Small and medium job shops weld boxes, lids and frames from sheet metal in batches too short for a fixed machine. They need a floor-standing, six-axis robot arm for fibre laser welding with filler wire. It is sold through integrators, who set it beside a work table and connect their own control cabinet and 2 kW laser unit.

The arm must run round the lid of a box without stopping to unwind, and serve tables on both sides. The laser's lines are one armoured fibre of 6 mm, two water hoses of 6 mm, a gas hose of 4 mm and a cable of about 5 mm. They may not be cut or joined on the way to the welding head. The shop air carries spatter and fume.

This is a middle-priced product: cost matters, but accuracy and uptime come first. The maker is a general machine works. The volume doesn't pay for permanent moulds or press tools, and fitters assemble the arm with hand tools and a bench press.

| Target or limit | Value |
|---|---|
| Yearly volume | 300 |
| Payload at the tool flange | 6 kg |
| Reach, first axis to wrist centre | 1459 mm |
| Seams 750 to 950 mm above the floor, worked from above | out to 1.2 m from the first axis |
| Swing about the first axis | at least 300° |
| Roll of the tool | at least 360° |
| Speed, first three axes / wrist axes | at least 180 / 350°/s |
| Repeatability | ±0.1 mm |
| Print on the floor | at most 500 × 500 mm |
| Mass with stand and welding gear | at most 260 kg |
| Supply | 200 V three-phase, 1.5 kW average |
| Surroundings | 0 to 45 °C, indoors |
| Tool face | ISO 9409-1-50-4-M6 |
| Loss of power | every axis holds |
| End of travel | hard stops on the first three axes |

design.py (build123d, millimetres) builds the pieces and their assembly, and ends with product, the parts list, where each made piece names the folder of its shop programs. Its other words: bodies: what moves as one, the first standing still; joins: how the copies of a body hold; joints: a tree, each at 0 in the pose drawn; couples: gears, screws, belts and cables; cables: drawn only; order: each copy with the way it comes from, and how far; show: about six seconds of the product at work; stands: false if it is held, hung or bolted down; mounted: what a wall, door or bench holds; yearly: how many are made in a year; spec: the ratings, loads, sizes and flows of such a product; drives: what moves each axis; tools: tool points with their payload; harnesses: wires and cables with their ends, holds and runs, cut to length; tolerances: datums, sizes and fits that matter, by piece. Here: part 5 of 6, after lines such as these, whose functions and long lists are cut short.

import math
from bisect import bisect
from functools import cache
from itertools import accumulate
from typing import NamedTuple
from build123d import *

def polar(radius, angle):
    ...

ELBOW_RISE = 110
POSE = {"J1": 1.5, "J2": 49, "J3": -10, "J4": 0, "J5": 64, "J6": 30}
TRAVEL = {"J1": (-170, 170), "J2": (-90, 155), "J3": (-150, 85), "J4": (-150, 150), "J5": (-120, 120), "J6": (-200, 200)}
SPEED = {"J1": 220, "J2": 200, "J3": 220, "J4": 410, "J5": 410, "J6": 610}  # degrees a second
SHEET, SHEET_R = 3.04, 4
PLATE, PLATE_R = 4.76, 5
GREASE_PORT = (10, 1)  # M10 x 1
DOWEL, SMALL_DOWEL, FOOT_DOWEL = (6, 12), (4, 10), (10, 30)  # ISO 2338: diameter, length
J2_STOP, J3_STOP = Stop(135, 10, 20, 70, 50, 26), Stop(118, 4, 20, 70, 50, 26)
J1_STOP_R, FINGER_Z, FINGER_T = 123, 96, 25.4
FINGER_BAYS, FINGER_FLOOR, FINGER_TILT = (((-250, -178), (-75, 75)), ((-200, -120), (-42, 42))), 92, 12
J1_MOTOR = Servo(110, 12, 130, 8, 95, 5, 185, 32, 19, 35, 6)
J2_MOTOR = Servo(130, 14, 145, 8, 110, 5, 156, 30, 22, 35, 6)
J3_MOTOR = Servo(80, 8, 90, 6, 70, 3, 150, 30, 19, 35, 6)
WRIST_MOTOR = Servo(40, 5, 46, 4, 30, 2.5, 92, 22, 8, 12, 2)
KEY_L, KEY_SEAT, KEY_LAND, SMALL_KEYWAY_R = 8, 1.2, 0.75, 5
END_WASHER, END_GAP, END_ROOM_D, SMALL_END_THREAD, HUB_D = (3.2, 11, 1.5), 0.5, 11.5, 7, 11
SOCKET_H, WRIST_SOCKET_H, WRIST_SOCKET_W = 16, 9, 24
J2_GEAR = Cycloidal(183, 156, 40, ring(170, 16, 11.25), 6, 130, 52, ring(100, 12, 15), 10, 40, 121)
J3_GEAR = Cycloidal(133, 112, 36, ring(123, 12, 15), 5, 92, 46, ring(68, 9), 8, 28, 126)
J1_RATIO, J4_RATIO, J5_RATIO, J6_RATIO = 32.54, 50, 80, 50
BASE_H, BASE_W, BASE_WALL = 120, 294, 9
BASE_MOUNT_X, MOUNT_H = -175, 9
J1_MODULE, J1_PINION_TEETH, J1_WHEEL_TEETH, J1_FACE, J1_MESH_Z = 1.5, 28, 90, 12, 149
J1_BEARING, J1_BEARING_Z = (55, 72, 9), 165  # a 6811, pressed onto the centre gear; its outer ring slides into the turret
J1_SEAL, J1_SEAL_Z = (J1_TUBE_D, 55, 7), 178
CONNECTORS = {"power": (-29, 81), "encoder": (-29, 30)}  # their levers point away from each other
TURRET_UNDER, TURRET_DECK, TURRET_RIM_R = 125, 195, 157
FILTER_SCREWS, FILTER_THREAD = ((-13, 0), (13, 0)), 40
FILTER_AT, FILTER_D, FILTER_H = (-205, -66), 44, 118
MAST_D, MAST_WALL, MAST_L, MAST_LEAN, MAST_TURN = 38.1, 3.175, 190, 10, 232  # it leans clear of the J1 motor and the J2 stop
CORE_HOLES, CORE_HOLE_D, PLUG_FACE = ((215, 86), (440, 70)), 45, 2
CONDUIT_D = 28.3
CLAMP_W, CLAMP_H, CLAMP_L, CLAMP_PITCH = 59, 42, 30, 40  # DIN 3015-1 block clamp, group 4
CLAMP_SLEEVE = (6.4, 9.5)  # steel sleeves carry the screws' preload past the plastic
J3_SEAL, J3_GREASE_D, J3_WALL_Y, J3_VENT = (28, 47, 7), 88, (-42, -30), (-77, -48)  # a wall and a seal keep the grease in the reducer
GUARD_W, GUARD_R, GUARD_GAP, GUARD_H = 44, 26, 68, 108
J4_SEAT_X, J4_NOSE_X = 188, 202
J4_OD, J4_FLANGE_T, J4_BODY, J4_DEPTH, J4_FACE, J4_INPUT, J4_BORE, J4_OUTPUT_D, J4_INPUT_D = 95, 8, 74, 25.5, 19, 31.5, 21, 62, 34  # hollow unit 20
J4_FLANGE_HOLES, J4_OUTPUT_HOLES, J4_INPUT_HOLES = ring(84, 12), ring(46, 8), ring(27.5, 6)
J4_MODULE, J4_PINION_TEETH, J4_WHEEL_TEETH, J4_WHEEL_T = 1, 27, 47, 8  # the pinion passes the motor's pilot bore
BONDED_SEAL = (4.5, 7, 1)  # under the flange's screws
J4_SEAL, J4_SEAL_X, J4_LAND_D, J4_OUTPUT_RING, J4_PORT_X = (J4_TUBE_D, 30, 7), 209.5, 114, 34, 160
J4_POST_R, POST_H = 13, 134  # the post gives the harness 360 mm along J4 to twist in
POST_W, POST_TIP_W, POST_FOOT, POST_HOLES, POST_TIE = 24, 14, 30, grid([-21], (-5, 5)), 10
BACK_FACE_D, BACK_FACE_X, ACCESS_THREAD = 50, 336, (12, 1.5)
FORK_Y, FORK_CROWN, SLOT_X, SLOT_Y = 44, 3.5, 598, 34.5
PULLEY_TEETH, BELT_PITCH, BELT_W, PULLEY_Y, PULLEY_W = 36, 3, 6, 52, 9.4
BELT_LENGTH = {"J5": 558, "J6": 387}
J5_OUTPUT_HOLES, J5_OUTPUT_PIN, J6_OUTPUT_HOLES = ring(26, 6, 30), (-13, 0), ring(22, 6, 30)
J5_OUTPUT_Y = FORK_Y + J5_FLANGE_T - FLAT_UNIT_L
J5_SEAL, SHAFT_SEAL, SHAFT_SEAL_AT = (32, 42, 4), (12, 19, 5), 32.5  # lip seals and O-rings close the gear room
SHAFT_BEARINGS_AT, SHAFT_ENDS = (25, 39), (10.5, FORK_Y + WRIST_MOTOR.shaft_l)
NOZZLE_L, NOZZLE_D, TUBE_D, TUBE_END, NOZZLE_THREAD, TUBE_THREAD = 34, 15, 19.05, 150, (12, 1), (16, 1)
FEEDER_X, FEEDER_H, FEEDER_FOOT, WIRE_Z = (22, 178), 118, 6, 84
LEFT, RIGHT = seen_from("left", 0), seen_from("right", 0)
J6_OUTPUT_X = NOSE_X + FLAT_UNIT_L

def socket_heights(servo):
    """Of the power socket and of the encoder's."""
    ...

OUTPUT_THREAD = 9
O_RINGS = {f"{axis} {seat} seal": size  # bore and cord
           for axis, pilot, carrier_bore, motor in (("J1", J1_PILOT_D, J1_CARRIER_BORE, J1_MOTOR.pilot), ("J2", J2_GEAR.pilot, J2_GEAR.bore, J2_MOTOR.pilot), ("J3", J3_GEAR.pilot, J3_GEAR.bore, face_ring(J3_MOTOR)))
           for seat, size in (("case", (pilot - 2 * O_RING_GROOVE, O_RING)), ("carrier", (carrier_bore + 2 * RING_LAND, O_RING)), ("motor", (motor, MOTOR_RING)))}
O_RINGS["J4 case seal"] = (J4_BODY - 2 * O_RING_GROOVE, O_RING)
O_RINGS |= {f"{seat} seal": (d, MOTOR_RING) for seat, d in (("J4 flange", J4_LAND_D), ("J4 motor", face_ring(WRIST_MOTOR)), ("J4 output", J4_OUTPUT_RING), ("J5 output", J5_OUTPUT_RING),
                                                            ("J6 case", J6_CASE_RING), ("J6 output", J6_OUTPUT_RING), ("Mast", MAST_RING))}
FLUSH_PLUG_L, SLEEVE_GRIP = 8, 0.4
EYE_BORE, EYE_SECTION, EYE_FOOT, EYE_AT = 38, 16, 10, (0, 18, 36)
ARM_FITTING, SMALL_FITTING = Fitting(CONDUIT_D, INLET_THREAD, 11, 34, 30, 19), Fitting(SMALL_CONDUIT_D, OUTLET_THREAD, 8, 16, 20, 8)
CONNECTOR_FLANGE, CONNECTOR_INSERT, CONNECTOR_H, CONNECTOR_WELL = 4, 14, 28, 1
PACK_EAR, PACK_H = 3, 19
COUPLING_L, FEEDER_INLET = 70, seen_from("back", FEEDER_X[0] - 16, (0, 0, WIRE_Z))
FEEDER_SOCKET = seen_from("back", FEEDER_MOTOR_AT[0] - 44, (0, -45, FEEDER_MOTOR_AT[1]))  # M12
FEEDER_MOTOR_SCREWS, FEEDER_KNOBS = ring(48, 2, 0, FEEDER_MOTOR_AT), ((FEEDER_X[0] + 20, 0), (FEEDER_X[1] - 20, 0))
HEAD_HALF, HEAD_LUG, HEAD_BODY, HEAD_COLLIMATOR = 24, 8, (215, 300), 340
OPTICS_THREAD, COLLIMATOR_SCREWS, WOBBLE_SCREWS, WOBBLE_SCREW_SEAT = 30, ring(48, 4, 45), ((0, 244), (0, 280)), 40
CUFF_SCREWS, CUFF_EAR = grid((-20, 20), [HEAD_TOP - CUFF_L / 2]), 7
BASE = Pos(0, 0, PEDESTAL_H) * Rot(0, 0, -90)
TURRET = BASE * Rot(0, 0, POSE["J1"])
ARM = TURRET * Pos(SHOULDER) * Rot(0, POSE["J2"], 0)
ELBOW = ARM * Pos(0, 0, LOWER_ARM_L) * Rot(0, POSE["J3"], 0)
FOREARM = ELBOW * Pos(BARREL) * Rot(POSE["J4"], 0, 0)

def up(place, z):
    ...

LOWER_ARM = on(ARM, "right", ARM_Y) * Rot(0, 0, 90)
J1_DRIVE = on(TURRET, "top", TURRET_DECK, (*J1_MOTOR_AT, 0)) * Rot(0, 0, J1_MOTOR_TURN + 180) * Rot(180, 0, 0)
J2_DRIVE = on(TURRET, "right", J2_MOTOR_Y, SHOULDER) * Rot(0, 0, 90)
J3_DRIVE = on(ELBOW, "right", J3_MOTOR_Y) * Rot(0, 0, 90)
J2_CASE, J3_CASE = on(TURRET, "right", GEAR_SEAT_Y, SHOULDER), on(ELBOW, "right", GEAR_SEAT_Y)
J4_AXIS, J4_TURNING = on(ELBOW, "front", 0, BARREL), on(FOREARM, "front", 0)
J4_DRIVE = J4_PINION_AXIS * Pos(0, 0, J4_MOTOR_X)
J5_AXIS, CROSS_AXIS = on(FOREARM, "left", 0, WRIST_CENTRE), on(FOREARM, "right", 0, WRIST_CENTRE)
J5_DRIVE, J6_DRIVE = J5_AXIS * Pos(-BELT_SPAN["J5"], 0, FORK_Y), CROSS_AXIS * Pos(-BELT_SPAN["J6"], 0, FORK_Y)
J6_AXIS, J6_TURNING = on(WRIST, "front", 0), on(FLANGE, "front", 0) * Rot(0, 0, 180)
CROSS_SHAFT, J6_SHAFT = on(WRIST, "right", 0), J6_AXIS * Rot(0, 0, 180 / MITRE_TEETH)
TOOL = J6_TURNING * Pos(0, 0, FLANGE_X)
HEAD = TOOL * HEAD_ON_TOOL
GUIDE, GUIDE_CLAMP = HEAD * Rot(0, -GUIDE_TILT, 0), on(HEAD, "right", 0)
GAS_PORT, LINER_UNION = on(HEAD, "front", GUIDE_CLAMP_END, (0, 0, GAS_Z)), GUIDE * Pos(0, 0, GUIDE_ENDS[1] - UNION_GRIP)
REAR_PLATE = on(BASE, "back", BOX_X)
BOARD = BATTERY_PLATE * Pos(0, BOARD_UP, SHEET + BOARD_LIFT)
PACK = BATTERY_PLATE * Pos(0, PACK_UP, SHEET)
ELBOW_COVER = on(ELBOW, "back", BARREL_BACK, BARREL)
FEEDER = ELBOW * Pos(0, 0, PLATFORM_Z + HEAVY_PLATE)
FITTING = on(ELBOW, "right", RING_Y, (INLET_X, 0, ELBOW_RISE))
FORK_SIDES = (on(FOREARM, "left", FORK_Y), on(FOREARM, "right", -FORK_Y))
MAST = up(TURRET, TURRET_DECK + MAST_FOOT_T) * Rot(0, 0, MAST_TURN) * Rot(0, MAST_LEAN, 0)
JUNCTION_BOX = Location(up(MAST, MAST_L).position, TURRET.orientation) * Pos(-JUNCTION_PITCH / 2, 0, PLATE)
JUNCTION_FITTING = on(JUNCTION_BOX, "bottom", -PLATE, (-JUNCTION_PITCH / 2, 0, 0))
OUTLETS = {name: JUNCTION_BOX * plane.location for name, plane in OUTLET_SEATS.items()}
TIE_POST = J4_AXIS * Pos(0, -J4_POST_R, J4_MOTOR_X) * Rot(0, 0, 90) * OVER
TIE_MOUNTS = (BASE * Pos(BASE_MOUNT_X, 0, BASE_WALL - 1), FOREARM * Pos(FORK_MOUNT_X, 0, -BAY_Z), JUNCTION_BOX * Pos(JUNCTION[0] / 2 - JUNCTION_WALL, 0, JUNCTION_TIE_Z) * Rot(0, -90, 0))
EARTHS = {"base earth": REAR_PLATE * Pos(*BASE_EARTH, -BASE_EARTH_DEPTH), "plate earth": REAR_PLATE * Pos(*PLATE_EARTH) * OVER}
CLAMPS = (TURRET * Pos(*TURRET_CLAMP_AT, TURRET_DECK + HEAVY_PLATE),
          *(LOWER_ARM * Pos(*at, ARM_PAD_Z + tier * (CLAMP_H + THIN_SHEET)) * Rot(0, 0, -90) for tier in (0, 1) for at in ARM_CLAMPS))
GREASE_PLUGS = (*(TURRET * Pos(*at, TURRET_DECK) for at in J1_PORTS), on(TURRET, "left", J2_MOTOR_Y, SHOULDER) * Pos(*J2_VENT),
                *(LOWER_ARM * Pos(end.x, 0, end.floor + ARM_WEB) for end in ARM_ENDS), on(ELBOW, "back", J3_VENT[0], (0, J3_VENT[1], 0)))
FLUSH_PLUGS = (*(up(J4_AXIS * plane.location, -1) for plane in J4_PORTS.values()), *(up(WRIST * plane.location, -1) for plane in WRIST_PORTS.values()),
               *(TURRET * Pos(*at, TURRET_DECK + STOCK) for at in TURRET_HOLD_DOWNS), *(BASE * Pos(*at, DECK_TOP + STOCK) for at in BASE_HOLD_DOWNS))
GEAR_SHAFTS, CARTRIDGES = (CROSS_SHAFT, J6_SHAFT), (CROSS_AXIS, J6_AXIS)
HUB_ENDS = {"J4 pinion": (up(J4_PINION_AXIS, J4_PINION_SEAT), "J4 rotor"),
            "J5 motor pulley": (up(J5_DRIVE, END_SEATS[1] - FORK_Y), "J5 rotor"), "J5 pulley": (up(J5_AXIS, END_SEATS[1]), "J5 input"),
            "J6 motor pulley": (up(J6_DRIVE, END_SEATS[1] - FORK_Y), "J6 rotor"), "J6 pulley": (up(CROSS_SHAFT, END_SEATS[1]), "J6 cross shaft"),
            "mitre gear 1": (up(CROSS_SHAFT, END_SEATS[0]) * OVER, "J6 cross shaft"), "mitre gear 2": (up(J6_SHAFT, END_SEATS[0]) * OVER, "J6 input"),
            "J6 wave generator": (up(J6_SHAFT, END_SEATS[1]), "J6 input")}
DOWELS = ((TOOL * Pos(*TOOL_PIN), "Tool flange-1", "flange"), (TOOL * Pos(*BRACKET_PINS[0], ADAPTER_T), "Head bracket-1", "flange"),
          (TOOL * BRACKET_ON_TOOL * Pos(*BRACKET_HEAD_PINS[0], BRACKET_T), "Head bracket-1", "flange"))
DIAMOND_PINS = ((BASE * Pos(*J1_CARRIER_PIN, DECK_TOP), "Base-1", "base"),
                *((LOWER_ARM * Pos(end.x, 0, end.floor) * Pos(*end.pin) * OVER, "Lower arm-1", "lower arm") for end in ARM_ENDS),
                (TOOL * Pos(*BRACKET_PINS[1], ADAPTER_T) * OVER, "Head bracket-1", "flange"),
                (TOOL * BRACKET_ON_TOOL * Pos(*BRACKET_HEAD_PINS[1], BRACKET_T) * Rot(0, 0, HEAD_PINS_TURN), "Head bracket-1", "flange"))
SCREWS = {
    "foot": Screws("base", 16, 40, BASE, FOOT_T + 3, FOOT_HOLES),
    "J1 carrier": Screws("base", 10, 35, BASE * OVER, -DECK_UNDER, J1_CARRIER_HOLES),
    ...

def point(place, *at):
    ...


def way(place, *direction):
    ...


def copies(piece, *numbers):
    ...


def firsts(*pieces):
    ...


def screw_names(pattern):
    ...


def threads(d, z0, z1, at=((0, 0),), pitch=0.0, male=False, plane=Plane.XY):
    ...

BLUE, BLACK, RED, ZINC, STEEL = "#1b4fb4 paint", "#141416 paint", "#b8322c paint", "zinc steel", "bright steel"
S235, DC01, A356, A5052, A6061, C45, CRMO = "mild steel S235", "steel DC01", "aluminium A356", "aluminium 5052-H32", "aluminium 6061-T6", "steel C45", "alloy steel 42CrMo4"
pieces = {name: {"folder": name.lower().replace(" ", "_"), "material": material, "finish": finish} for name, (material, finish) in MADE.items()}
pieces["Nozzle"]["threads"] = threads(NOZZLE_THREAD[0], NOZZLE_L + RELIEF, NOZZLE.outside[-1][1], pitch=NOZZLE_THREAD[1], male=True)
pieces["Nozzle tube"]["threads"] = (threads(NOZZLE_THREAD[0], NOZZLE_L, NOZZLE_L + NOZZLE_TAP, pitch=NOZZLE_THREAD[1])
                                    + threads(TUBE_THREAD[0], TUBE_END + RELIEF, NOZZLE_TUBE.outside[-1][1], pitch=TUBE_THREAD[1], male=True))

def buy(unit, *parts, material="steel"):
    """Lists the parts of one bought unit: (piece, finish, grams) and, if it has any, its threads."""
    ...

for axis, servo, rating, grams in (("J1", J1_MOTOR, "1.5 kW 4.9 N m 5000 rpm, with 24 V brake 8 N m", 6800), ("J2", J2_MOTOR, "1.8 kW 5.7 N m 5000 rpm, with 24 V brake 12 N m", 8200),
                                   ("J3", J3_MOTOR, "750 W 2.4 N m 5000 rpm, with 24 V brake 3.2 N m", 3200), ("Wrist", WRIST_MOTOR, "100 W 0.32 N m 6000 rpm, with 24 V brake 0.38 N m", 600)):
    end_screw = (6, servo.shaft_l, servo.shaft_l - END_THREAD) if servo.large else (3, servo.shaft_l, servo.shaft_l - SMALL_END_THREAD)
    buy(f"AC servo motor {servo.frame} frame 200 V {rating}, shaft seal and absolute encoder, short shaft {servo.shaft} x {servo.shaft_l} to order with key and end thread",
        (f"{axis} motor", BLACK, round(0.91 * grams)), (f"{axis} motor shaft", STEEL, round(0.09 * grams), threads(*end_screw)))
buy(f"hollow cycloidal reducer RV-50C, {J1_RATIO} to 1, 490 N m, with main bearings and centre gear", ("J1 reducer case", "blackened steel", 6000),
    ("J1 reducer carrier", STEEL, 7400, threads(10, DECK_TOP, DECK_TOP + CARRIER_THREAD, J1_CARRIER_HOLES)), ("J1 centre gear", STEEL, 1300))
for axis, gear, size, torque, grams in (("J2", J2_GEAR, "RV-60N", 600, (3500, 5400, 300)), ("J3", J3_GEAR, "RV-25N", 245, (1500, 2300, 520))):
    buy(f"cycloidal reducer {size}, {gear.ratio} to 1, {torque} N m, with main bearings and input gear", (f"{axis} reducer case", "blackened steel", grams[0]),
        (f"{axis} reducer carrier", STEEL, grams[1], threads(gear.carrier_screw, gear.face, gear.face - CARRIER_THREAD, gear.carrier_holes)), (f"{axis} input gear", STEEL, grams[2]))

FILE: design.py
buy(f"hollow-shaft strain wave reducer, size 20, {J4_RATIO} to 1, 25 N m, bore 21, flange 95, crossed roller output bearing", ("J4 reducer housing", "grey steel", 930),
    ("J4 reducer output", STEEL, 280, threads(4, J4_FACE, J4_FACE - OUTPUT_THREAD, J4_OUTPUT_HOLES)), ("J4 reducer input shaft", STEEL, 170, threads(3, -J4_INPUT, 6 - J4_INPUT, J4_INPUT_HOLES)))
J5_SHAFT_END = SHAFT_ENDS[1] - J5_OUTPUT_Y
for axis, kind, finish, holes, end_thread in (("J5", f"{J5_RATIO} to 1, 15 N m, with flange and sealed, keyed input shaft", "grey steel", J5_OUTPUT_HOLES, threads(3, J5_SHAFT_END, J5_SHAFT_END - SMALL_END_THREAD)),
                                              ("J6", f"{J6_RATIO} to 1, 11 N m, Oldham coupling with bore 8 and keyway", BLUE, J6_OUTPUT_HOLES, [])):
    buy(f"strain wave reducer, flat unit 17, {kind}, crossed roller output bearing", (f"{axis} reducer housing", finish, 300),
        (f"{axis} reducer output", STEEL, 120, threads(4, 0, OUTPUT_THREAD, holes)), (f"{axis} wave generator", STEEL, 60, end_thread))
buy("mitre gear, module 1, 20 teeth, hardened, bore 8 with keyway", ("Mitre gear", STEEL, 18))
buy("bearing spacer ring 8 x 11 x 3, ground, chosen in steps of 0.05 to set the backlash", ("Mitre spacer", STEEL, 1))
for piece, kind in (("Pulley", "two flanges"), ("Plain pulley", "no flanges")):
    buy(f"timing pulley HTD 3M, {PULLEY_TEETH} teeth, 6 mm belt, {kind}, bore 8 with keyway", (piece, "aluminium", 21), material="aluminium 6061")
buy(f"parallel key DIN6885 A 2 x 2 x {KEY_L}, steel C45", ("Key", STEEL, 0.24), material=C45)
buy("end washer {} x {} x {}, hardened".format(*END_WASHER), ("End washer", "blackened steel", 1))
for axis, length in BELT_LENGTH.items():
    buy(f"timing belt HTD 3M, 3 mm pitch, {BELT_W} wide, endless, {length} long", (f"{axis} belt", "black rubber", round(length / 70)), material="rubber")
buy("ball bearing 6811 2RS C3, 55 x 72 x 9", ("Bearing 6811 inner ring", STEEL, 30), ("Bearing 6811 outer ring", STEEL, 53))
for piece, size, grams in (("J1 oil seal", J1_SEAL, 12), ("J3 oil seal", J3_SEAL, 11), ("J4 oil seal", J4_SEAL, 4), ("J5 oil seal", J5_SEAL, 4), ("Gear shaft seal", SHAFT_SEAL, 1.5)):
    buy("rotary shaft seal {} x {} x {}, type A, NBR".format(*size), (piece, "black rubber", grams), material="rubber NBR")
buy("bonded sealing washer M4, {} x {} x {}, steel with NBR lip".format(*BONDED_SEAL), ("Sealing washer", ZINC, 0.15))
buy("internal circlip DIN 472 19 x 1", ("Circlip", "blackened steel", 1), material="spring steel")
buy("snap ring for bores SB 42, without lugs", ("Snap ring", "blackened steel", 3.2), material="spring steel")
pieces["Circlip"]["flexible"] = pieces["Snap ring"]["flexible"] = True
buy(f"buffer sleeve {J2_STOP.pin} x {J2_STOP.sleeve} x {J2_STOP.out}, polyurethane 90 Shore A", ("Arm stop sleeve", "black rubber", 52), material="TPU")
for piece, (d, pitch), grams in (("Flush grease plug", GREASE_PORT, 4), ("Access plug", ACCESS_THREAD, 6)):
    buy(f"taper screw plug DIN 906 M{d}x{pitch} with thread sealant", (piece, ZINC, grams, threads(d, 0, -FLUSH_PLUG_L, pitch=pitch, male=True)))
buy("serrated lock washer DIN 6798 A M5", ("Earth washer", ZINC, 0.3), material="spring steel")
buy("screw plug DIN 908 M10x1 with seal", ("Grease plug", ZINC, 7, threads(GREASE_PORT[0], 0, -8, pitch=GREASE_PORT[1], male=True)))
buy("wedge anchor M16 with nut and washer", ("Floor anchor", ZINC, 100))
buy("end washer 6.4 x 25 x 2", ("Pinion washer", ZINC, 7))
buy(f"cup plug DIN 443 {CORE_HOLE_D}, pressed in", ("Core plug", ZINC, 28))
buy("spacer sleeve 3.2 x 6 x 6", ("Board spacer", "brass", 1), material="brass")
buy(f"sliding eye for {CONDUIT_D} conduit, bore 38, on a foot", ("Conduit eye", "black plastic", 55), material="POM")
buy(f"split block clamp DIN 3015, ribbed for {CONDUIT_D} conduit, bored for sleeves", ("Conduit clamp", "black plastic", 26), material="PP")
for piece, length, grams in (("Clamp sleeve", CLAMP_H, 13), ("Eye sleeve", EYE_FOOT, 3)):
    buy("steel spacer sleeve {} x {} x {}".format(*CLAMP_SLEEVE, length), (piece, ZINC, grams))

for piece, size, grams in (("Conduit fitting", ARM_FITTING, 22), ("Small conduit fitting", SMALL_FITTING, 4)):
    buy("conduit fitting M{}x{} for {} conduit, with seal".format(*size.thread, size.conduit),
        (piece, "black plastic", grams, threads(size.thread[0], 0, -size.thread_l, pitch=size.thread[1], male=True)), material="PA6")
buy("push-in fitting M5 for 6 mm hose", ("Gas fitting", "nickel", 5, threads(5, 0, -5, male=True)), material="brass")
buy("push-in union 1/4 inch to 6 mm, with two collets", ("Liner union", "nickel", 14), material="brass")
buy("rubber grommet 9 x 14 x 3", ("Grommet", "black rubber", 1), material="rubber")
buy("cable tie mount with M4 insert", ("Tie mount", "black plastic", 2, threads(4, 0, 5)), material="PA6")
buy("heavy-duty connector 16B, bulkhead housing with lever, modular insert 250 V with leading PE, male crimp contacts 6 x 40 A, 20 x 16 A, 12 x 10 A", ("Power connector", "#b9bcc0 paint", 260), material="aluminium")
buy("heavy-duty connector 10B, bulkhead housing with lever, 42 female gold crimp contacts", ("Encoder connector", "#b9bcc0 paint", 170), material="aluminium")
buy("encoder backup battery, lithium primary 1/2 AA 3.6 V, in a holder with lead and plug", ("Encoder battery", "black plastic", 16), material="ABS")
buy("shield gas filter and regulator G1/4, 10 bar", ("Gas filter", "#e4ddd2 paint", 220, threads(4, 0, 9, FILTER_SCREWS) + threads(FILTER_THREAD, FILTER_H - 22, FILTER_H - 12, pitch=1.5, male=True)),
    ("Gas filter cap", "#d2553f plastic", 30, threads(FILTER_THREAD, FILTER_H - 22, FILTER_H - 11, pitch=1.5)), material="aluminium")
buy("four-roll wire feeder 24 V 60 W", ("Wire feeder", "aluminium", 1900, threads(6, FEEDER_H + 6, FEEDER_H - 8, FEEDER_KNOBS) + threads(10, 0, -12, pitch=1, plane=FEEDER_INLET)),
    ("Liner coupling", "nickel", 40, threads(10, 0, -10, pitch=1, male=True)),
    ("Feeder motor", BLACK, 1100, threads(5, 19, 31, FEEDER_MOTOR_SCREWS, plane=RIGHT)), ("Feeder knob", "black plastic", 15, threads(6, 0, -10, male=True)), material="aluminium")
buy("wobble laser welding head, 2 kW, QBH, water-cooled, with swivel cuff", ("Wobble drive", RED, 520), ("Cuff cap", "stainless steel", 50),
    ("Laser head", BLACK, 650, threads(OPTICS_THREAD, HEAD_BODY[0], HEAD_BODY[0] + 10, pitch=1) + threads(4, HEAD_BODY[1], HEAD_BODY[1] - 12, COLLIMATOR_SCREWS)
     + threads(4, HEAD_HALF, HEAD_HALF - 12, WOBBLE_SCREWS, plane=Plane.YZ)),
    ("Collimator", RED, 250, threads(OPTICS_THREAD, HEAD_COLLIMATOR, HEAD_COLLIMATOR - 10, pitch=1)),
    ("Fibre socket", "stainless steel", 330, threads(OPTICS_THREAD, HEAD_COLLIMATOR, HEAD_COLLIMATOR - 8, pitch=1, male=True) + threads(4, 0, -CUFF_EAR, CUFF_SCREWS, plane=RIGHT)),
    ("Lens barrel", RED, 170, threads(TUBE_THREAD[0], TUBE_END, TUBE_END + 14, pitch=TUBE_THREAD[1]) + threads(OPTICS_THREAD, HEAD_BODY[0], HEAD_BODY[0] + 8, pitch=1, male=True)), material="aluminium")
# The 698 and 6806 bearings are drawn as two rings without their balls
buy("ball bearing 698 2RS C3, 8 x 19 x 6", ("Bearing 698 inner ring", STEEL, 2), ("Bearing 698 outer ring", STEEL, 5))
buy("ball bearing 6806 2RS C3, 30 x 42 x 7", ("Bearing 6806 inner ring", STEEL, 9), ("Bearing 6806 outer ring", STEEL, 16))
buy("ball bearing 6906 2RS C3, 30 x 47 x 9", ("Bearing 6906 inner ring", STEEL, 21), ("Bearing 6906 outer ring", STEEL, 27))
pieces |= {name: {"bought": f"ORING {d:g}x{cord:g}", "material": "rubber NBR"} for name, (d, cord) in O_RINGS.items()}
# The pre-applied thread lock also seals the screws of the J2 motor, whose holes open into the grease.
pieces |= {f"Screw M{s.d}x{s.length}": {"bought": f"ISO4762 M{s.d}x{s.length} 12.9 with thread lock", "finish": "blackened steel"} for s in SCREWS.values()}
pieces["Screw M3x6"]["bought"] = "ISO4762 M3x6 with nylon patch"  # thread lock would crack the battery's ABS holder
pieces["Screw M5x8"] = {"bought": "ISO4762 M5x8 8.8 zinc-plated", "finish": ZINC}  # the earth screws: thread lock would insulate them
pieces |= {f"Set screw {size}": {"bought": f"ISO4026 {size} with thread lock"} for size in ("M4x6", "M4x10")}
pieces |= {"Foot washer": {"bought": "ISO7089 M16"}, "Eye washer": {"bought": "ISO7089 M6"}, "Lock nut": {"bought": "ISO7040 M6"}}
pieces |= {piece: {"bought": "ISO2338 {}x{}".format(*size)} for piece, size in (("Dowel", DOWEL), ("Small dowel", SMALL_DOWEL), ("Foot dowel", FOOT_DOWEL))}
for piece, size, grams in (("Diamond pin", DOWEL, 2.1), ("Small diamond pin", SMALL_DOWEL, 0.8), ("Foot diamond pin", FOOT_DOWEL, 15)):
    buy("diamond locating pin {} x {}, hardened and ground, press-fit shank".format(*size), (piece, STEEL, grams))

HEAD_PARTS = firsts("Laser head", "Lens barrel", "Collimator", "Wobble drive", "Fibre socket")
FEEDER_PARTS = [*firsts("Wire feeder", "Feeder motor", "Liner coupling"), *copies("Feeder knob", 1, 2)]
bodies = {
    "base": ["Base-1"],
    "turret": [*firsts("Turret", "J1 reducer case", "J1 case seal", "Bearing 6811 outer ring", "J1 oil seal", "J1 motor", "Service plate", "Gas filter", "Gas filter cap", "Spatter shield",
                       "J2 reducer case", "J2 case seal", "J2 motor", "J1 motor seal", "J2 motor seal", "Conduit clamp", "Clamp plate",
                       "Mast seal", "Mast foot", "Mast tube", "Junction floor", "Junction box", "Junction lid"),
               *copies("Grease plug", 1, 2, 3), *copies("Flush grease plug", 5, 6, 7), *copies("Small conduit fitting", 1, 2, 3, 4), *copies("Clamp sleeve", 1, 2), "Conduit fitting-2", "Tie mount-3", "Arm stop pin-3"],
    "lower arm": [*firsts("Lower arm", "J2 reducer carrier", "J2 carrier seal", "J3 reducer carrier", "J3 carrier seal", "Harness cover", "J2 load ring", "J3 load ring", "J2 hub cover", "J3 hub cover"),
                  *copies("Core plug", 1, 2), *copies("Conduit clamp", 2, 3, 4, 5), *copies("Grease plug", 4, 5), *copies("Arm stop pin", 1, 2), *copies("Arm stop sleeve", 1, 2),
                  *copies("Clamp sleeve", *range(3, 11)), *copies("Clamp plate", 2, 3)],
    "elbow": [*firsts("Elbow housing", "J3 reducer case", "J3 case seal", "J3 motor", "J3 motor seal", "Conduit fitting", "Elbow cover", "Grommet", "Cable guard", "J4 gear case", "J4 motor flange",
                      "J4 cable tube", "J4 reducer housing", "Wrist motor", "Feeder bracket", "J3 oil seal", "J4 case seal", "J4 flange seal", "J4 motor seal", "Conduit eye", "Elbow tie post"),
              *FEEDER_PARTS, "Grease plug-6", *copies("Flush grease plug", 1, 2), *copies("Lock nut", 1, 2), *copies("Eye sleeve", 1, 2), *copies("Eye washer", 1, 2),
              *copies("Sealing washer", 1, 2, 3, 4), "Bearing 6906 outer ring-1"],
    "forearm": [*firsts("Forearm neck", "J4 reducer output", "Fork", "J5 belt", "J6 belt", "J5 reducer housing", "Bearing cartridge", "Bearing 6806 inner ring", "Circlip", "J4 output seal", "J4 oil seal", "Small diamond pin"),
                *copies("Fork cover", 1, 2), *copies("Motor plate", 1, 2), *copies("Wrist motor", 2, 3), *copies("Bearing 698 outer ring", 1, 2), "Tie mount-2", *copies("Access plug", 1, 2, 3, 4), "Gear shaft seal-1"],
    "wrist": [*firsts("Wrist body", "J5 reducer output", "Bearing 6806 outer ring", "J6 reducer housing", "J5 load ring"), "Bearing cartridge-2", "Circlip-2", "Small dowel-1",
              *copies("Bearing 698 outer ring", 3, 4), *copies("Flush grease plug", 3, 4), *firsts("Snap ring", "J5 oil seal", "J5 output seal", "J6 case seal"), "Gear shaft seal-2"],
    "flange": [*firsts("Tool flange", "J6 reducer output", "Cuff cap", "Head adapter", "Head bracket", "Nozzle tube", "Nozzle", "Guide clamp", "Wire guide", "Gas fitting", "Liner union", "Set screw M4x6"),
               *HEAD_PARTS, "Set screw M4x10-1", "J6 output seal-1"],
    "J1 centre gear": firsts("J1 centre gear", "Bearing 6811 inner ring"),
    "J1 rotor": firsts("J1 motor shaft", "J1 pinion", "Pinion washer"),
    "J2 rotor": firsts("J2 motor shaft", "J2 input gear"),
    "J3 rotor": firsts("J3 motor shaft", "J3 input gear", "Bearing 6906 inner ring"),
    "J4 input": firsts("J4 reducer input shaft", "J4 gear"),
    "J4 rotor": ["Wrist motor shaft-1", "J4 pinion-1"],
    "J5 input": ["J5 wave generator-1", "Plain pulley-1"],
    "J5 rotor": ["Wrist motor shaft-2", "Pulley-1"],
    "J6 input": ["J6 wave generator-1", "Gear shaft-2", "Mitre gear-2", "Mitre spacer-2", *copies("Key", 3, 4), *copies("Bearing 698 inner ring", 3, 4)],
    "J6 cross shaft": ["Gear shaft-1", "Mitre gear-1", "Mitre spacer-1", "Plain pulley-2", *copies("Key", 1, 2), *copies("Bearing 698 inner ring", 1, 2)],
    "J6 rotor": ["Wrist motor shaft-3", "Pulley-2"],
}
for pattern, screws in SCREWS.items():
    bodies[screws.body] += screw_names(pattern)
for piece, table in (("End washer", HUB_ENDS.values()), ("Dowel", DOWELS), ("Diamond pin", DIAMOND_PINS)):
    for n, row in enumerate(table, 1):
        bodies[row[-1]].append(f"{piece}-{n}")


def hinge(name, fixed, moving, place, *axis):
    joint = {"name": name, "type": "hinge", "on": fixed, "moves": moving, "at": point(place), "axis": way(place, *axis)}
    return joint | ({"range": [limit - POSE[name] for limit in TRAVEL[name]]} if name in TRAVEL else {})


joints = [
    hinge("J1", "base", "turret", up(TURRET, TURRET_UNDER)),
    hinge("J2", "turret", "lower arm", J2_CASE, 0, 0, -1),
    hinge("J3", "lower arm", "elbow", J3_CASE, 0, 0, -1),
    hinge("J4", "elbow", "forearm", up(J4_AXIS, J4_SEAT_X)),
    hinge("J5", "forearm", "wrist", J5_AXIS),
    hinge("J6", "wrist", "flange", up(J6_AXIS, J6_OUTPUT_X)),
    *(hinge(name, fixed, name, place) for name, fixed, place in (
        ("J1 centre gear", "turret", up(TURRET, J1_BEARING_Z)), ("J1 rotor", "turret", J1_DRIVE), ("J2 rotor", "turret", J2_DRIVE), ("J3 rotor", "elbow", J3_DRIVE),
        ("J4 input", "elbow", up(J4_AXIS, J4_SEAT_X)), ("J4 rotor", "elbow", J4_DRIVE), ("J5 input", "forearm", up(J5_AXIS, FORK_Y)), ("J5 rotor", "forearm", J5_DRIVE),
        ("J6 input", "wrist", up(J6_AXIS, FORK_Y)), ("J6 cross shaft", "wrist", up(CROSS_AXIS, FORK_Y)), ("J6 rotor", "forearm", J6_DRIVE))),
]

couples = [
    {"follows": "J1 centre gear", "drive": "J1", "ratio": J1_RATIO, "between": ["J1 centre gear-1", "J1 reducer carrier-1"], "unit": True},
    {"follows": "J1 rotor", "drive": "J1 centre gear", "ratio": J1_WHEEL_TEETH / J1_PINION_TEETH, "between": ["J1 pinion-1", "J1 centre gear-1"]},
    {"follows": "J2 rotor", "drive": "J2", "ratio": -J2_GEAR.ratio, "between": ["J2 input gear-1", "J2 reducer carrier-1"], "unit": True},
    {"follows": "J3 rotor", "drive": "J3", "ratio": J3_GEAR.ratio, "between": ["J3 input gear-1", "J3 reducer carrier-1"], "unit": True},
    {"follows": "J4 input", "drive": "J4", "ratio": -J4_RATIO, "between": ["J4 reducer input shaft-1", "J4 reducer output-1"], "unit": True},
    {"follows": "J4 rotor", "drive": "J4 input", "ratio": -J4_WHEEL_TEETH / J4_PINION_TEETH, "between": ["J4 pinion-1", "J4 gear-1"]},
    {"follows": "J5 input", "drive": "J5", "ratio": -J5_RATIO, "between": ["J5 wave generator-1", "J5 reducer output-1"], "unit": True},
    {"follows": "J5 rotor", "drive": "J5 input", "between": ["Pulley-1", "Plain pulley-1"], "belt": "J5 belt-1"},
    {"follows": "J6 input", "drive": "J6", "ratio": -J6_RATIO, "between": ["J6 wave generator-1", "J6 reducer output-1"], "unit": True},
    {"follows": "J6 cross shaft", "drive": "J6 input", "ratio": -1, "between": ["Mitre gear-1", "Mitre gear-2"]},
    {"follows": "J6 rotor", "drive": "J6 cross shaft", "between": ["Pulley-2", "Plain pulley-2"], "belt": "J6 belt-1"},
]

drives = [{"joint": axis, "by": [f"{motor}-{n}", f"{motor} shaft-{n}"], "rated": rated, "peak": peak, "speed": SPEED[axis], "brake": True} for axis, motor, n, rated, peak in (
    ("J1", "J1 motor", 1, 410, 1200), ("J2", "J2 motor", 1, 550, 1500), ("J3", "J3 motor", 1, 240, 610),
    ("J4", "Wrist motor", 1, 18, 54), ("J5", "Wrist motor", 2, 15, 29), ("J6", "Wrist motor", 3, 10, 23))]
drives[-1]["with"] = "J5"  # the J6 belt lies in the forearm, so its motor turns once more for each turn of J5; the couples leave that out

joins = [
    ["Column-1", "Floor plate-1", "weld"], ["Top plate-1", "Column-1", "weld"],
    ["Mast tube-1", "Mast foot-1", "weld"], ["Junction floor-1", "Mast tube-1", "weld"], ["Junction box-1", "Junction floor-1", "weld"],
    ["J1 cable tube-1", "Base-1", "press"], ["J4 cable tube-1", "J4 motor flange-1", "press"], ["J1 oil seal-1", "Turret-1", "press"],
    ["J3 oil seal-1", "Elbow housing-1", "press"], ["J4 oil seal-1", "Forearm neck-1", "press"], ["J5 oil seal-1", "Wrist body-1", "press"],
    *([f"Gear shaft seal-{n}", f"Bearing cartridge-{n}", "press"] for n in (1, 2)),
    *([f"{piece}-{n}", host, "press"] for piece, table in (("Dowel", DOWELS), ("Diamond pin", DIAMOND_PINS)) for n, (_, host, _) in enumerate(table, 1)),
    *([pin, "Top plate-1", "press"] for pin in firsts("Foot dowel", "Foot diamond pin")),
    ["Small diamond pin-1", "Forearm neck-1", "press"], ["Small dowel-1", "Wrist body-1", "press"],
    ["Arm stop pin-3", "Turret-1", "press"],
    *(join for n in (1, 2) for join in ([f"Arm stop pin-{n}", "Lower arm-1", "press"], [f"Arm stop sleeve-{n}", f"Arm stop pin-{n}", "press"])),
    ["Bearing 6811 inner ring-1", "J1 centre gear-1", "press"],
    ["Bearing 6806 outer ring-1", "Wrist body-1", "press"], ["Bearing 6906 inner ring-1", "J3 input gear-1", "press"],
    *([f"Bearing 698 {side} ring-{n}", f"{seat}-{(n + 1) // 2}", "press"] for side, seat in (("inner", "Gear shaft"), ("outer", "Bearing cartridge")) for n in (1, 2, 3, 4)),
    *([plug, "Lower arm-1", "press"] for plug in copies("Core plug", 1, 2)),
    ["Liner union-1", "Wire guide-1", "press"],
]


# ---- Order of assembly

def put(names, place=None, travel=0, *direction):
    """A step: the copies come from along the place's z, or from the given direction in it; a negative travel is from the other side."""
    step = {"put": [names] if isinstance(names, str) else names}
    return step | ({"from": [math.copysign(1, travel) * v for v in way(place, *direction)], "travel": abs(travel)} if travel else {})


def screw_in(*patterns):
    return [put(screw_names(pattern), SCREWS[pattern].place, SCREWS[pattern].length + 2) for pattern in patterns]


def group(name, *steps):
    return {"group": name, "steps": list(steps)}


def bearing(size, n=1):
    return [f"Bearing {size} {side} ring-{n}" for side in ("inner", "outer")]


def main_reducer(axis, case):
    return [group(f"{axis} reducer", put(firsts(f"{axis} reducer case", f"{axis} reducer carrier")), put(f"{axis} case seal-1", case, -20)),
            put(f"@{axis} reducer", case, 80), *screw_in(f"{axis} case")]


def main_motor(axis, drive, *more):
    return [group(f"{axis} drive", put(firsts(f"{axis} motor", f"{axis} motor shaft")), put(f"{axis} motor seal-1", drive, 40), put(f"{axis} input gear-1", drive, 40), *screw_in(f"{axis} input gear"), *more),
            put(f"@{axis} drive", drive, -260), *screw_in(f"{axis} motor")]


def end_screw(hub):
    return [put(f"End washer-{list(HUB_ENDS).index(hub) + 1}", HUB_ENDS[hub][0], 40), put(screw_names(hub), HUB_ENDS[hub][0], 45)]


def cartridge(n):
    shaft = GEAR_SHAFTS[n - 1]
    return [group(f"shaft {n}", put(f"Gear shaft-{n}"), put(bearing(698, 2 * n - 1), shaft, -30), put(f"Mitre spacer-{n}", shaft, -20), put(f"Key-{2 * n - 1}", shaft, 15, 1, 0, 0)),
            group(f"cartridge {n}", put(f"Bearing cartridge-{n}"), put(f"@shaft {n}", shaft, 50), put(f"Gear shaft seal-{n}", shaft, 30), put(bearing(698, 2 * n), shaft, 30), put(f"Circlip-{n}", shaft, 25),
                  {"put": [f"Key-{2 * n}"], "path": [[1.5 * v for v in way(shaft, 1, 0, 0)], [15 * v for v in way(shaft)]]},
                  put(f"Mitre gear-{n}", shaft, -20), *end_screw(f"mitre gear {n}"))]


def belt_drive(axis, n, drive):
    return [group(f"{axis} drive", put(f"Motor plate-{n}"), put([f"Wrist motor-{n + 1}", f"Wrist motor shaft-{n + 1}"], drive, -30), *screw_in(f"{axis} motor"),
                  put(f"Pulley-{n}", drive, 20), *end_screw(f"{axis} motor pulley")),
            put(f"@{axis} drive", drive, 120), *screw_in(f"{axis} motor plate"), put(f"Plain pulley-{n}", drive, 20), *end_screw(f"{axis} pulley"),
            {"put": [f"{axis} belt-1"], "in_place": "wound"}]  # the endless belt is hooked round the motor's pulley and slid onto the plain one; the motor plate is then drawn back


order = [
    put("Floor plate-1"), put("Column-1", BASE, 50), put("Top plate-1", BASE, 50), put(copies("Floor anchor", 1, 2, 3, 4), BASE, 40), put(firsts("Foot dowel", "Foot diamond pin"), BASE, 30),
    group("J1 centre gear", put("J1 centre gear-1"), put(bearing(6811), BASE, 20)),
    group("J1 reducer", put(firsts("J1 reducer case", "J1 reducer carrier")), put("J1 case seal-1", BASE, 60), put("@J1 centre gear", BASE, 40)),
    group("turret", put("Turret-1"), put("Arm stop pin-3", BASE, -60), put("J1 oil seal-1", BASE, -80), put("@J1 reducer", BASE, -70), *screw_in("J1 case"),
          put(copies("Grease plug", 1, 2), BASE, 20), put("Grease plug-3", GREASE_PLUGS[2], 20),
          put(copies("Flush grease plug", 5, 6, 7), BASE, 20)),
    group("base", put("Base-1"), put(["Diamond pin-1", *copies("Flush grease plug", 8, 9, 10, 11)], BASE, 60),
          {"put": ["Tie mount-1"], "path": [[0, 0, 10], [160 * v for v in way(REAR_PLATE)]]}, *screw_in("base tie mount"),
          put("J1 carrier seal-1", BASE, 60), put("@turret", BASE, 80), *screw_in("J1 carrier"), put("J1 cable tube-1", BASE, -220)),
    put("@base", BASE, 60), put(copies("Foot washer", 1, 2, 3, 4), BASE, 30), *screw_in("foot"),
    {"put": ["J1 stop finger-1"], "turn": {"at": point(BASE, -BASE_W / 2, 0, FINGER_Z + FINGER_T), "axis": way(BASE, 0, 1, 0), "angle": FINGER_TILT},
     "path": [[70 * v for v in way(BASE * Rot(0, FINGER_TILT, 0), -1, 0, 0)], [0, 0, 40]]},
    *screw_in("stop finger"), put("Zero plate-1", BASE, 30, 1, 0, 0), *screw_in("zero plate"),
    group("J1 drive", put(firsts("J1 motor", "J1 motor shaft")), put("J1 motor seal-1", J1_DRIVE, 40), put("J1 pinion-1", J1_DRIVE, 40), put("Pinion washer-1", J1_DRIVE, 20), *screw_in("J1 pinion")),
    put("@J1 drive", BASE, 400), *screw_in("J1 motor"),
    group("harness mount", put("Tie mount-3")),  # it is tied to the harness on the bench, and screwed from outside the box
    group("mast", put("Mast foot-1"), put("Mast tube-1", BASE, 20), put("Junction floor-1", BASE, 20), put("Junction box-1", BASE, 20),
          put("Conduit fitting-2", JUNCTION_FITTING, 20), *(put(f"Small conduit fitting-{n}", place, 15) for n, place in enumerate(OUTLETS.values(), 1))),
    put("Mast seal-1", BASE, 20), {"put": ["@mast"], "path": [[0, 0, 15], [140 * v for v in way(TURRET, -1, -1, 0)], [0, 0, 200]]}, *screw_in("mast"),
    group("service plate", put("Service plate-1"), put(firsts("Gas filter", "Gas filter cap"), BASE, 20), *screw_in("gas filter")),
    put("@service plate", BASE, 30), *screw_in("service plate"),
    put("Conduit clamp-1", BASE, 60), put(copies("Clamp sleeve", 1, 2), BASE, 50), put("Clamp plate-1", BASE, 20), *screw_in("turret clamp"),
    *main_reducer("J2", J2_CASE), *main_motor("J2", J2_DRIVE), put("Spatter shield-1", BASE, 40), *screw_in("shield"),
    group("lower arm", put("Lower arm-1"), put(copies("Core plug", 1, 2), LOWER_ARM, -20), put(copies("Grease plug", 4, 5), LOWER_ARM, 70),
          put([*copies("Arm stop pin", 1, 2), *copies("Diamond pin", 2, 3)], LOWER_ARM, -60), put(copies("Arm stop sleeve", 1, 2), LOWER_ARM, -40),
          put(firsts("J2 carrier seal", "J3 carrier seal"), LOWER_ARM, -40)),
    put("@lower arm", LOWER_ARM, 80), put("J2 load ring-1", LOWER_ARM, 60), *screw_in("J2 carrier"), put("J2 hub cover-1", LOWER_ARM, 20), *screw_in("J2 hub cover"),
    main_reducer("J3", J3_CASE)[0], main_motor("J3", J3_DRIVE, put(bearing(6906), J3_DRIVE, 60))[0],
    group("elbow", put("Elbow housing-1"), put("J3 oil seal-1", J3_CASE, 70), *main_reducer("J3", J3_CASE)[1:], *main_motor("J3", J3_DRIVE)[1:],
          put("Conduit fitting-1", FITTING, 50), put("Grease plug-6", GREASE_PLUGS[5], 20)),
    put("@elbow", LOWER_ARM, -80), put("J3 load ring-1", LOWER_ARM, 60), *screw_in("J3 carrier"), put("J3 hub cover-1", LOWER_ARM, 20), *screw_in("J3 hub cover"),
    group("J4 motor", put(firsts("Wrist motor", "Wrist motor shaft")), put("J4 motor seal-1", J4_AXIS, 20), put("J4 pinion-1", J4_AXIS, 30), *end_screw("J4 pinion")),
    group("J4 drive", put("J4 motor flange-1"), put("J4 cable tube-1", J4_AXIS, -100), put("Elbow tie post-1", J4_AXIS, -20), *screw_in("elbow post"),
          put("@J4 motor", J4_AXIS, -120), *screw_in("J4 motor"), put("J4 flange seal-1", J4_AXIS, 100)),
    group("J4 reducer", put(firsts("J4 reducer housing", "J4 reducer output", "J4 reducer input shaft")), put("J4 case seal-1", J4_AXIS, -30), put("J4 gear-1", J4_AXIS, -20), *screw_in("J4 gear")),
    group("J4", put("J4 gear case-1"), put("@J4 reducer", J4_AXIS, 80), *screw_in("J4 reducer"), put("@J4 drive", J4_AXIS, -100),
          put(copies("Sealing washer", 1, 2, 3, 4), J4_AXIS, -20), *screw_in("J4 motor flange"), *(put(f"Flush grease plug-{n}", FLUSH_PLUGS[n - 1], 15) for n in (1, 2))),
    group("neck", put("Forearm neck-1"), put(firsts("J4 oil seal", "J4 output seal"), J4_AXIS, -20), put("Small diamond pin-1", J4_AXIS, 15)),
    group("fork", put("Fork-1"), {"put": ["Tie mount-2"], "path": [[20 * v for v in way(FOREARM)], [70 * v for v in way(J5_AXIS)]]}, *screw_in("fork tie mount")),
    put("@J4", J4_AXIS, 160), *screw_in("J4 case"), put("@neck", J4_AXIS, 30), *screw_in("J4 output"),
    put("@fork", J4_AXIS, 30), put(screw_names("neck"), J4_AXIS, 420), put(copies("Access plug", 1, 2, 3, 4), J4_AXIS, 140),
    *cartridge(1), *cartridge(2),
    group("wrist", put("Wrist body-1"), put("Small dowel-1", J5_AXIS, 30),  # down to an anvil in the gear room, so that it ends flush under the load ring
          put("J5 load ring-1", CROSS_AXIS, 60), put(bearing(6806), CROSS_AXIS, 30), put("Snap ring-1", CROSS_AXIS, 20), put("J5 oil seal-1", CROSS_AXIS, 20),
          *(put(f"Flush grease plug-{n}", FLUSH_PLUGS[n - 1], 15) for n in (3, 4))),
    group("J5 reducer", put(firsts("J5 reducer housing", "J5 reducer output", "J5 wave generator")), put("J5 output seal-1", J5_AXIS, -15)),
    put("@wrist", J4_TURNING, 130), put("@J5 reducer", J5_AXIS, 40), *screw_in("J5 reducer"),
    *({"put": [name], "path": [[14 * v for v in way(CROSS_AXIS)], [-3 * v for v in way(CROSS_SHAFT, x, y, 0)], [70 * v for v in way(CROSS_AXIS)]]} for name, (x, y) in zip(screw_names("J5 output"), J5_OUTPUT_HOLES)),
    put("@cartridge 1", CROSS_AXIS, 60), *screw_in("cross cartridge"), put("@cartridge 2", J6_AXIS, 80), *screw_in("J6 cartridge"),
    group("J6 reducer", put(firsts("J6 reducer housing", "J6 reducer output", "J6 wave generator")), put("J6 case seal-1", J6_AXIS, -20)),
    put("@J6 reducer", J6_AXIS, 30), *screw_in("J6 reducer"), *end_screw("J6 wave generator"),
    group("tool flange", put("Tool flange-1"), put("Dowel-1", J6_AXIS, 20), put("J6 output seal-1", J6_AXIS, -15)),
    put("@tool flange", J6_AXIS, 20), *screw_in("tool flange"),
    *belt_drive("J5", 1, J5_DRIVE), *belt_drive("J6", 2, J6_DRIVE),
    put(copies("Conduit clamp", 2, 3), LOWER_ARM, 30), put(copies("Clamp sleeve", 3, 4, 5, 6), LOWER_ARM, 50), put("Harness cover-1", LOWER_ARM, 50),
    put(copies("Conduit clamp", 4, 5), LOWER_ARM, 30), put(copies("Clamp sleeve", 7, 8, 9, 10), LOWER_ARM, 50), put(copies("Clamp plate", 2, 3), LOWER_ARM, 20), *screw_in("arm clamps"),
    put("@harness mount", BASE, 70), *screw_in("junction tie mount"), put("Junction lid-1", BASE, 30), *screw_in("junction lid"),
    group("connector plate", put("Connector plate-1"), put("Power connector-1", REAR_PLATE, 30), put("Encoder connector-1", REAR_PLATE, 60), *screw_in("connectors"),
          put("Earth washer-2", REAR_PLATE, -20), *screw_in("plate earth")),
    put("Earth washer-1", REAR_PLATE, 50), *screw_in("base earth"),
    put("@connector plate", REAR_PLATE, 40), *screw_in("connector plate"),
    group("battery", put("Battery plate-1"), put(copies("Board spacer", 1, 2, 3, 4), BOARD, 10), put("Battery board-1", BOARD, 10), *screw_in("board"),
          put("Encoder battery-1", BOARD, 30), *screw_in("battery pack")),
    put("@battery", REAR_PLATE, 60), *screw_in("battery plate"),
    group("elbow cover", put("Elbow cover-1"), put("Grommet-1", ELBOW_COVER, 15)),

    put("@elbow cover", ELBOW_COVER, 40), *screw_in("elbow cover"), put("Cable guard-1", ELBOW_COVER, 40), *screw_in("cable guard"),
    put("Fork cover-1", FORK_SIDES[0], 40), *screw_in("left cover"), put("Fork cover-2", FORK_SIDES[1], 40), *screw_in("right cover"),
    put("Feeder bracket-1", ELBOW, 30), put(FEEDER_PARTS, ELBOW, 60), *screw_in("feeder motor"), put(screw_names("feeder"), ELBOW, 170),
    put("Conduit eye-1", ELBOW, 30), put(copies("Eye sleeve", 1, 2), ELBOW, 20), put(copies("Eye washer", 1, 2), ELBOW, 20), *screw_in("conduit eye"), put(copies("Lock nut", 1, 2), ELBOW, -20),
    group("head bracket", put("Head bracket-1"), put(["Dowel-2", "Diamond pin-4"], TOOL, -15), put(["Dowel-3", "Diamond pin-5"], HEAD, 15, 0, 1, 0), put("Head adapter-1", TOOL, -20), *screw_in("head bracket")),
    put("@head bracket", TOOL, 30), *screw_in("adapter"),
    group("head", put(HEAD_PARTS), *screw_in("collimator", "wobble drive"), put("Nozzle tube-1", HEAD, -30), put("Guide clamp-1", HEAD, -60), put("Nozzle-1", HEAD, -20), put("Wire guide-1", GUIDE, 80),
          put(["Set screw M4x10-1", "Set screw M4x6-1"], GUIDE_CLAMP, 20), put("Gas fitting-1", GAS_PORT, 15), put("Liner union-1", GUIDE, 25)),
    put("@head", HEAD, 60, 0, 1, 0), *screw_in("head"), put("Cuff cap-1", HEAD, 30, 0, -1, 0), *screw_in("cuff"),
]


# ---- Wiring
# The controller's cabinet stands apart and is left out. It feeds the arm through the two connectors on the base:
#   200 V three-phase from six servo drives, behind the contactors that the stop button opens: power connector, currents as in MOTOR_LEADS
#     (J1 and J2 peak at 26 A, on 40 A contacts and M23 plugs; J3 at 11 A and the wrist motors at 3.3 A, on 16 A contacts)
#   earth by the power connector's leading contact: one of its terminals to a bare face of the base, the other to the connector plate and the motors
#   24 V 3 A from six brake relays, which the stop button drops, so that the spring brakes close: power connector, two wires a brake
#   5 V 0.9 A and RS-485 from the drives' encoder inputs: encoder connector, one screened cable an encoder, its screen on a pin of its own
#   3.6 V 0.15 mA from the cell on the battery board: one pair an encoder
#   24 V 2.5 A from the wire feeder's drive: power connector, two wires
# The laser unit feeds the head through the process conduit: fibre, coolant, shielding gas, 15 V 2 A for the wobble drive.
# The gas goes from the bottle's valve through the filter to the laser unit's solenoid valve, then through the head's gas channel, the guide clamp and the nozzle tube.
# The fuses of all these rails are in the two cabinets.

MOTOR_LEADS = {"J1": ("AWG14", 8.2, 0.8), "J2": ("AWG14", 9.4, 0.9), "J3": ("AWG18", 4.2, 0.4), "J4": ("AWG24", 1.1, 0.3), "J5": ("AWG24", 1.1, 0.3), "J6": ("AWG24", 1.1, 0.3)}  # size, motor A, brake A
ENCODER_CORES = (("5V", "red", 0.15), ("0V", "black", 0.15), ("D+", "blue", 0.02), ("D-", "white", 0.02), ("FG", "bare", 0))
HARNESS_D, WRIST_HARNESS_D = 16, 8
INSERTS, FIRST_FEEDER_PIN, FIRST_BRAKE_PIN = {"power": ("heavy-duty 38", 16), "encoder": ("heavy-duty 42", 10)}, 25, 27
WRIST_AXES = ("J5", "J6")


def path(place, *spots):
    return [point(place, *spot) for spot in spots]


def held(place, at, along, **by):
    return {**by, "at": point(place, *at), "along": way(place, *along)}


def plugged(copy, by, place, at, out, **words):
    return {"on": copy, "by": by, "at": point(place, *at), "out": way(place, *out), **words}


def clamped(n):
    return held(CLAMPS[n - 1], (0, 0, CLAMP_H / 2), (0, 1, 0), by=f"Conduit clamp-{n}")


def motor_ends(axis, motor, servo, drive, exits=(None, None)):
    """A motor's two plugs. The round ones pass no conduit, so their crimped contacts are clipped in after threading."""
    ends = {}
    for name, z, exit_way, sealed, small in zip(("motor", "encoder"), socket_heights(servo), exits, ("M23 6" if servo.frame > 100 else "M17 7", "M12 8"), ("Micro-Fit 2x3", "JST GH 7")):
        socket = (sealed, drive, (0, servo.frame / 2 + SOCKET_H, z), (0, 1, 0)) if servo.large else (small, drive, (-WRIST_SOCKET_W / 2, (servo.frame + WRIST_SOCKET_H) / 2, z), (-1, 0, 0))
        ends[f"{axis} {name}"] = plugged(motor, *socket, row=way(drive), fitted_in_place=servo.large, keyed="by the length of its branch", **({"exit": way(drive, *exit_way)} if exit_way else {}))
    return ends


# The wrist's harness parts from the arm's at four plug pairs behind the elbow cover.
INLINE_PLUGS = {"J5 motor pair": ("Micro-Fit 2x3", (22, -50, 104)), "J6 motor pair": ("Micro-Fit 2x3", (22, -50, 88)),
                "J5 encoder pair": ("Micro-Fit 2x4", (22, -46, 122)), "J6 encoder pair": ("Micro-Fit 2x4", (22, -40, 72))}


def inline_ends(other, side):
    return {name: {"by": by, "body": "elbow", "at": point(ELBOW, *at), "out": way(ELBOW, side, 0, 0), "row": way(ELBOW), "mates": f"{other}.{name}", "keyed": "J5 has the pins on the arm's side, J6 the sockets"}
            for name, (by, at) in INLINE_PLUGS.items()}


def motor_wires(axis, starts, end):
    size, amps, brake_amps = MOTOR_LEADS[axis]
    leads = ((f"{axis} U", size, "red", amps), (f"{axis} V", size, "white", amps), (f"{axis} W", size, "black", amps), ("PE", size, "green-yellow", 0),
             (f"{axis} BRAKE+", "AWG24", "brown", brake_amps), (f"{axis} BRAKE-", "AWG24", "blue", brake_amps))
    return [[net, start, f"{end}.{pin}", f"{gauge} PTFE flex 600 V {colour}", load] for pin, (start, (net, gauge, colour, load)) in enumerate(zip(starts, leads), 1)]


def battery_wires(axis, start, first, end):
    return [[net, f"{start}.{first + k}", f"{end}.{len(ENCODER_CORES) + 1 + k}", f"AWG26 PTFE flex {colour}", 0.001] for k, (net, colour) in enumerate(((f"BAT{axis[1]}", "orange"), ("GND", "grey")))]


def encoder_cable(axis, start, first, end):
    return {"kind": "4x0.14 screened robot cable", "d": 3.8, "from": start, "to": end,
            "cores": [[f"{axis} {net}", str(first + k), str(1 + k), colour, load] for k, (net, colour, load) in enumerate(ENCODER_CORES)]}


def sleeved(*via):
    return {"via": list(via), "cover": "sleeve"}


def in_small_conduit(end, length, *spots):
    return {"via": [f"{end} outlet", length, *path(TURRET, *spots), end], "cover": "conduit 8"}


arm_ends = {name: plugged("Connector plate-1", by, REAR_PLATE, (*CONNECTORS[name], PLATE - CONNECTOR_INSERT), (0, 0, -1), drawn=f"{name.title()} connector-1", amps=amps)
            for name, (by, amps) in INSERTS.items()}
arm_ends |= {name: plugged(screw_names(name)[0], "ring M5", place, (0, 0, 0), out, row=way(place)) for (name, place), out in zip(EARTHS.items(), ((0.5, 1, 0), (-0.3, -1, 0)))}
arm_ends |= {"board": {"board": "Battery board-1", "ref": "J3"}, "earth splice": held(BASE, (-232, -8, 62), (1, 0, -0.6), by="splice")}
arm_ends |= motor_ends("J1", "J1 motor-1", J1_MOTOR, J1_DRIVE, ((-0.8, 0, -1), None)) | motor_ends("J2", "J2 motor-1", J2_MOTOR, J2_DRIVE, ((0.6, 0, -0.8), None))
arm_ends |= motor_ends("J3", "J3 motor-1", J3_MOTOR, J3_DRIVE, [(1, 0, 0)] * 2) | motor_ends("J4", "Wrist motor-1", WRIST_MOTOR, J4_DRIVE) | inline_ends("Wrist", 1)
arm_ends["feeder"] = plugged("Feeder motor-1", "M12 4", FEEDER * FEEDER_SOCKET.location, (0, 0, 0), (0, 0, 1), row=way(FEEDER), fitted_in_place=True, after=screw_names("conduit eye")[0])

arm_wires = [["PE", start, end, f"{gauge} PTFE green-yellow"] for start, end, gauge in (
    ("power.PE", "base earth.1", "AWG12"), ("power.PE2", "earth splice.1", "AWG14"), ("earth splice.1", "plate earth.1", "AWG14"))]
arm_wires += [[net, f"power.{FIRST_FEEDER_PIN + k}", f"feeder.{1 + k}", f"AWG20 PTFE flex 600 V {colour}", 2.5] for k, (net, colour) in enumerate((("FEED+", "violet"), ("FEED-", "grey")))]
encoder_cables = []
for k, axis in enumerate(MOTOR_LEADS):
    pair = " pair" * (axis in WRIST_AXES)
    starts = [*(f"power.{3 * k + pin}" for pin in (1, 2, 3)), "earth splice.1", *(f"power.{FIRST_BRAKE_PIN + 2 * k + pin}" for pin in (0, 1))]
    arm_wires += motor_wires(axis, starts, f"{axis} motor{pair}") + battery_wires(axis, "board", 2 * k + 1, f"{axis} encoder{pair}")
    encoder_cables.append(encoder_cable(axis, "encoder", len(ENCODER_CORES) * k + 1, f"{axis} encoder{pair}"))

arm_harness = {
    "name": "Arm", "after": "Conduit clamp-2", "ends": arm_ends, "wires": arm_wires, "cables": encoder_cables,
    "holds": {
        "base": held(TIE_MOUNTS[0], (0, 0, MOUNT_H + HARNESS_D / 2 + 0.5), (1, 0, 0), tie="Tie mount-1"),
        "junction": held(TIE_MOUNTS[2], (0, 0, MOUNT_H + HARNESS_D / 2 + 0.5), (1, 0, 0), tie="Tie mount-3", after="Tie mount-3"),
        **{f"{name} outlet": held(place, (0, 0, SMALL_FITTING.length / 2), (0, 0, 1), by=f"Small conduit fitting-{n}") for n, (name, place) in enumerate(OUTLETS.items(), 1)},
        "arm outlet": held(JUNCTION_FITTING, (0, 0, ARM_FITTING.length / 2), (0, 0, 1), by="Conduit fitting-2"),
        "turret": clamped(1), "arm low": clamped(2), "arm high": clamped(3),
        "inlet": held(FITTING, (0, 0, ARM_FITTING.length / 2), (0, 0, 1), by="Conduit fitting-1"),
        "elbow branch": held(ELBOW, (78, -42, 98), (-1, 0.3, -0.2)),
        "J3 branch": held(ELBOW, (-100, 95, 84), (0, 1, -0.2)),
        "guard": held(ELBOW, (-105, 0, ELBOW_RISE + GUARD_GAP / 2 + SHEET + 2.5), (1, 0, 0), tie="Cable guard-1", after="Cable guard-1")},
    "runs": [
        ["power", 115, "earth splice", 85, "base"], ["encoder", 175, "base"], ["board", 195, "base"],
        ["base earth", 140, *path(BASE, (-255, 52, 65)), "power"], ["plate earth", 115, *path(BASE, (-275, -16, 58)), "earth splice"],
        {"via": ["base", 556, *path(BASE, (-60, 0, 24), (-12, 0, 36), (0, 0, 75), (0, 0, 190)), *path(MAST, (0, 0, MAST_L / 2)), "junction"], "cover": "braid"},
        ["junction", 115, *path(JUNCTION_BOX, (18, 0, 44), (-20, 0, 50)), "J1 motor outlet"],
        ["junction", 120, *path(JUNCTION_BOX, (8, -8, 46), (-24, -8, 28)), "J1 encoder outlet"],
        ["junction", 125, *path(JUNCTION_BOX, (10, -6, 46), (-22, -6, 24)), "J2 encoder outlet"],
        ["junction", 80, *path(JUNCTION_BOX, (18, -8, 46), (-2, -6, 52)), "J2 motor outlet"],
        ["junction", 135, *path(JUNCTION_BOX, (0, 0, 52), (-25, 0, 24)), "arm outlet"],
        in_small_conduit("J1 motor", 230, (-160, -14, 428), (-178, 14, 365)),
        in_small_conduit("J1 encoder", 235, (-150, -30, 412), (-163, -34, 385)),
        in_small_conduit("J2 motor", 170, (-48, 62, 452), (-12, 88, 458)),
        in_small_conduit("J2 encoder", 165, (-56, 68, 412), (-8, 96, 411)),
        {"via": ["arm outlet", 205, *path(TURRET, (-71, -22, 290), (-72, -40, 238)), "turret"], "cover": "conduit 21"},
        {"via": ["turret", 630, *path(TURRET, (-70, -170, 230), (-20, -215, 330), (120, -215, 490)), "arm low"], "cover": "conduit 21"},
        {"via": ["arm low", 131, "arm high"], "cover": "conduit 21"},
        {"via": ["arm high", 540, *path(ARM, (-60, -205, 520), (30, -200, 690)), *path(FITTING, (0, 0, 70)), "inlet"], "cover": "conduit 21"},
        ["inlet", 65, "elbow branch"],
        ["inlet", 90, *path(ELBOW, (94, -35, 112)), "J4 motor"],
        ["inlet", 112, *path(ELBOW, (84, -48, 106), (60, -28, 110)), "J4 encoder"],
        sleeved("elbow branch", 265, *path(ELBOW, (20, -15, 76), (-35, 26, 88), (-70, 28, 92), (-98, 55, 90)), "J3 branch"),
        sleeved("J3 branch", 90, "J3 motor"), sleeved("J3 branch", 160, *path(ELBOW, (-90, 175, 70)), "J3 encoder"),
        sleeved("J3 branch", 245, *path(ELBOW, (-118, 118, 102), (-140, 70, 140), (-135, 15, 152)), "guard", 148, "feeder"),
        *(["elbow branch", 60, name] for name in INLINE_PLUGS)],
}

wrist_harness = {
    "name": "Wrist", "after": "Conduit clamp-2",
    "ends": inline_ends("Arm", -1) | motor_ends("J5", "Wrist motor-2", WRIST_MOTOR, J5_DRIVE) | motor_ends("J6", "Wrist motor-3", WRIST_MOTOR, J6_DRIVE),
    "wires": [wire for axis in WRIST_AXES for wire in motor_wires(axis, [f"{axis} motor pair.{pin}" for pin in range(1, 7)], f"{axis} motor")
              + battery_wires(axis, f"{axis} encoder pair", len(ENCODER_CORES) + 1, f"{axis} encoder")],
    "cables": [encoder_cable(axis, f"{axis} encoder pair", 1, f"{axis} encoder") for axis in WRIST_AXES],
    "holds": {
        "elbow post": held(TIE_POST, (WRIST_HARNESS_D / 2 + 0.5, 0, POST_H - POST_TIE), (0, 0, 1), tie="Elbow tie post-1"),
        "fork": held(TIE_MOUNTS[1], (0, 0, MOUNT_H + WRIST_HARNESS_D / 2 + 0.5), (1, 0, 0), tie="Tie mount-2"),
        "J6 branch": held(FOREARM, (450, 10, 31), (1, 0, 0))},
    "runs": [
        *([name, 105, *path(ELBOW, (-24, y / 2, (z + 102) / 2)), "elbow post"] for name, (_, (_, y, z)) in INLINE_PLUGS.items()),
        {"via": ["elbow post", 385, *path(FOREARM, (130, 0, 0), (222, 0, 0), (325, 0, -10)), "fork"], "cover": "braid"},
        ["fork", 57, "J5 motor"], ["fork", 75, "J5 encoder"],
        ["fork", 115, *path(FOREARM, (400, 5, -10), (412, 8, 22)), "J6 branch"],
        ["J6 branch", 65, "J6 motor"], ["J6 branch", 75, "J6 encoder"]],
}

battery_lead = {
    "name": "Battery lead", "after": "Encoder battery-1",
    "ends": {"cell": plugged("Encoder battery-1", "lead", PACK, (-8, 0, PACK_H), (0, 0, 1), row=way(PACK, 1, 0, 0)), "board": {"board": "Battery board-1", "ref": "J1"}},
    "runs": [["cell", 55, *path(PACK, (-8, 11, 38)), "board"]],
    "wires": [["CELL", "cell.1", "board.1", "AWG26 red", 0.001], ["GND", "cell.2", "board.2", "AWG26 black", 0.001]],
}


def outlet(x, y, z, heading):
    """Where a line leaves a unit that stands beside the robot. It hangs from there in a bight down to the floor, whose spare length follows J1."""
    return {"by": "open", "at": [x, y, z], "out": [*polar(1, heading), 0]}


def line(kind, d, start, end, **words):
    return {"kind": kind, "d": d, "from": start, "to": end, **words}
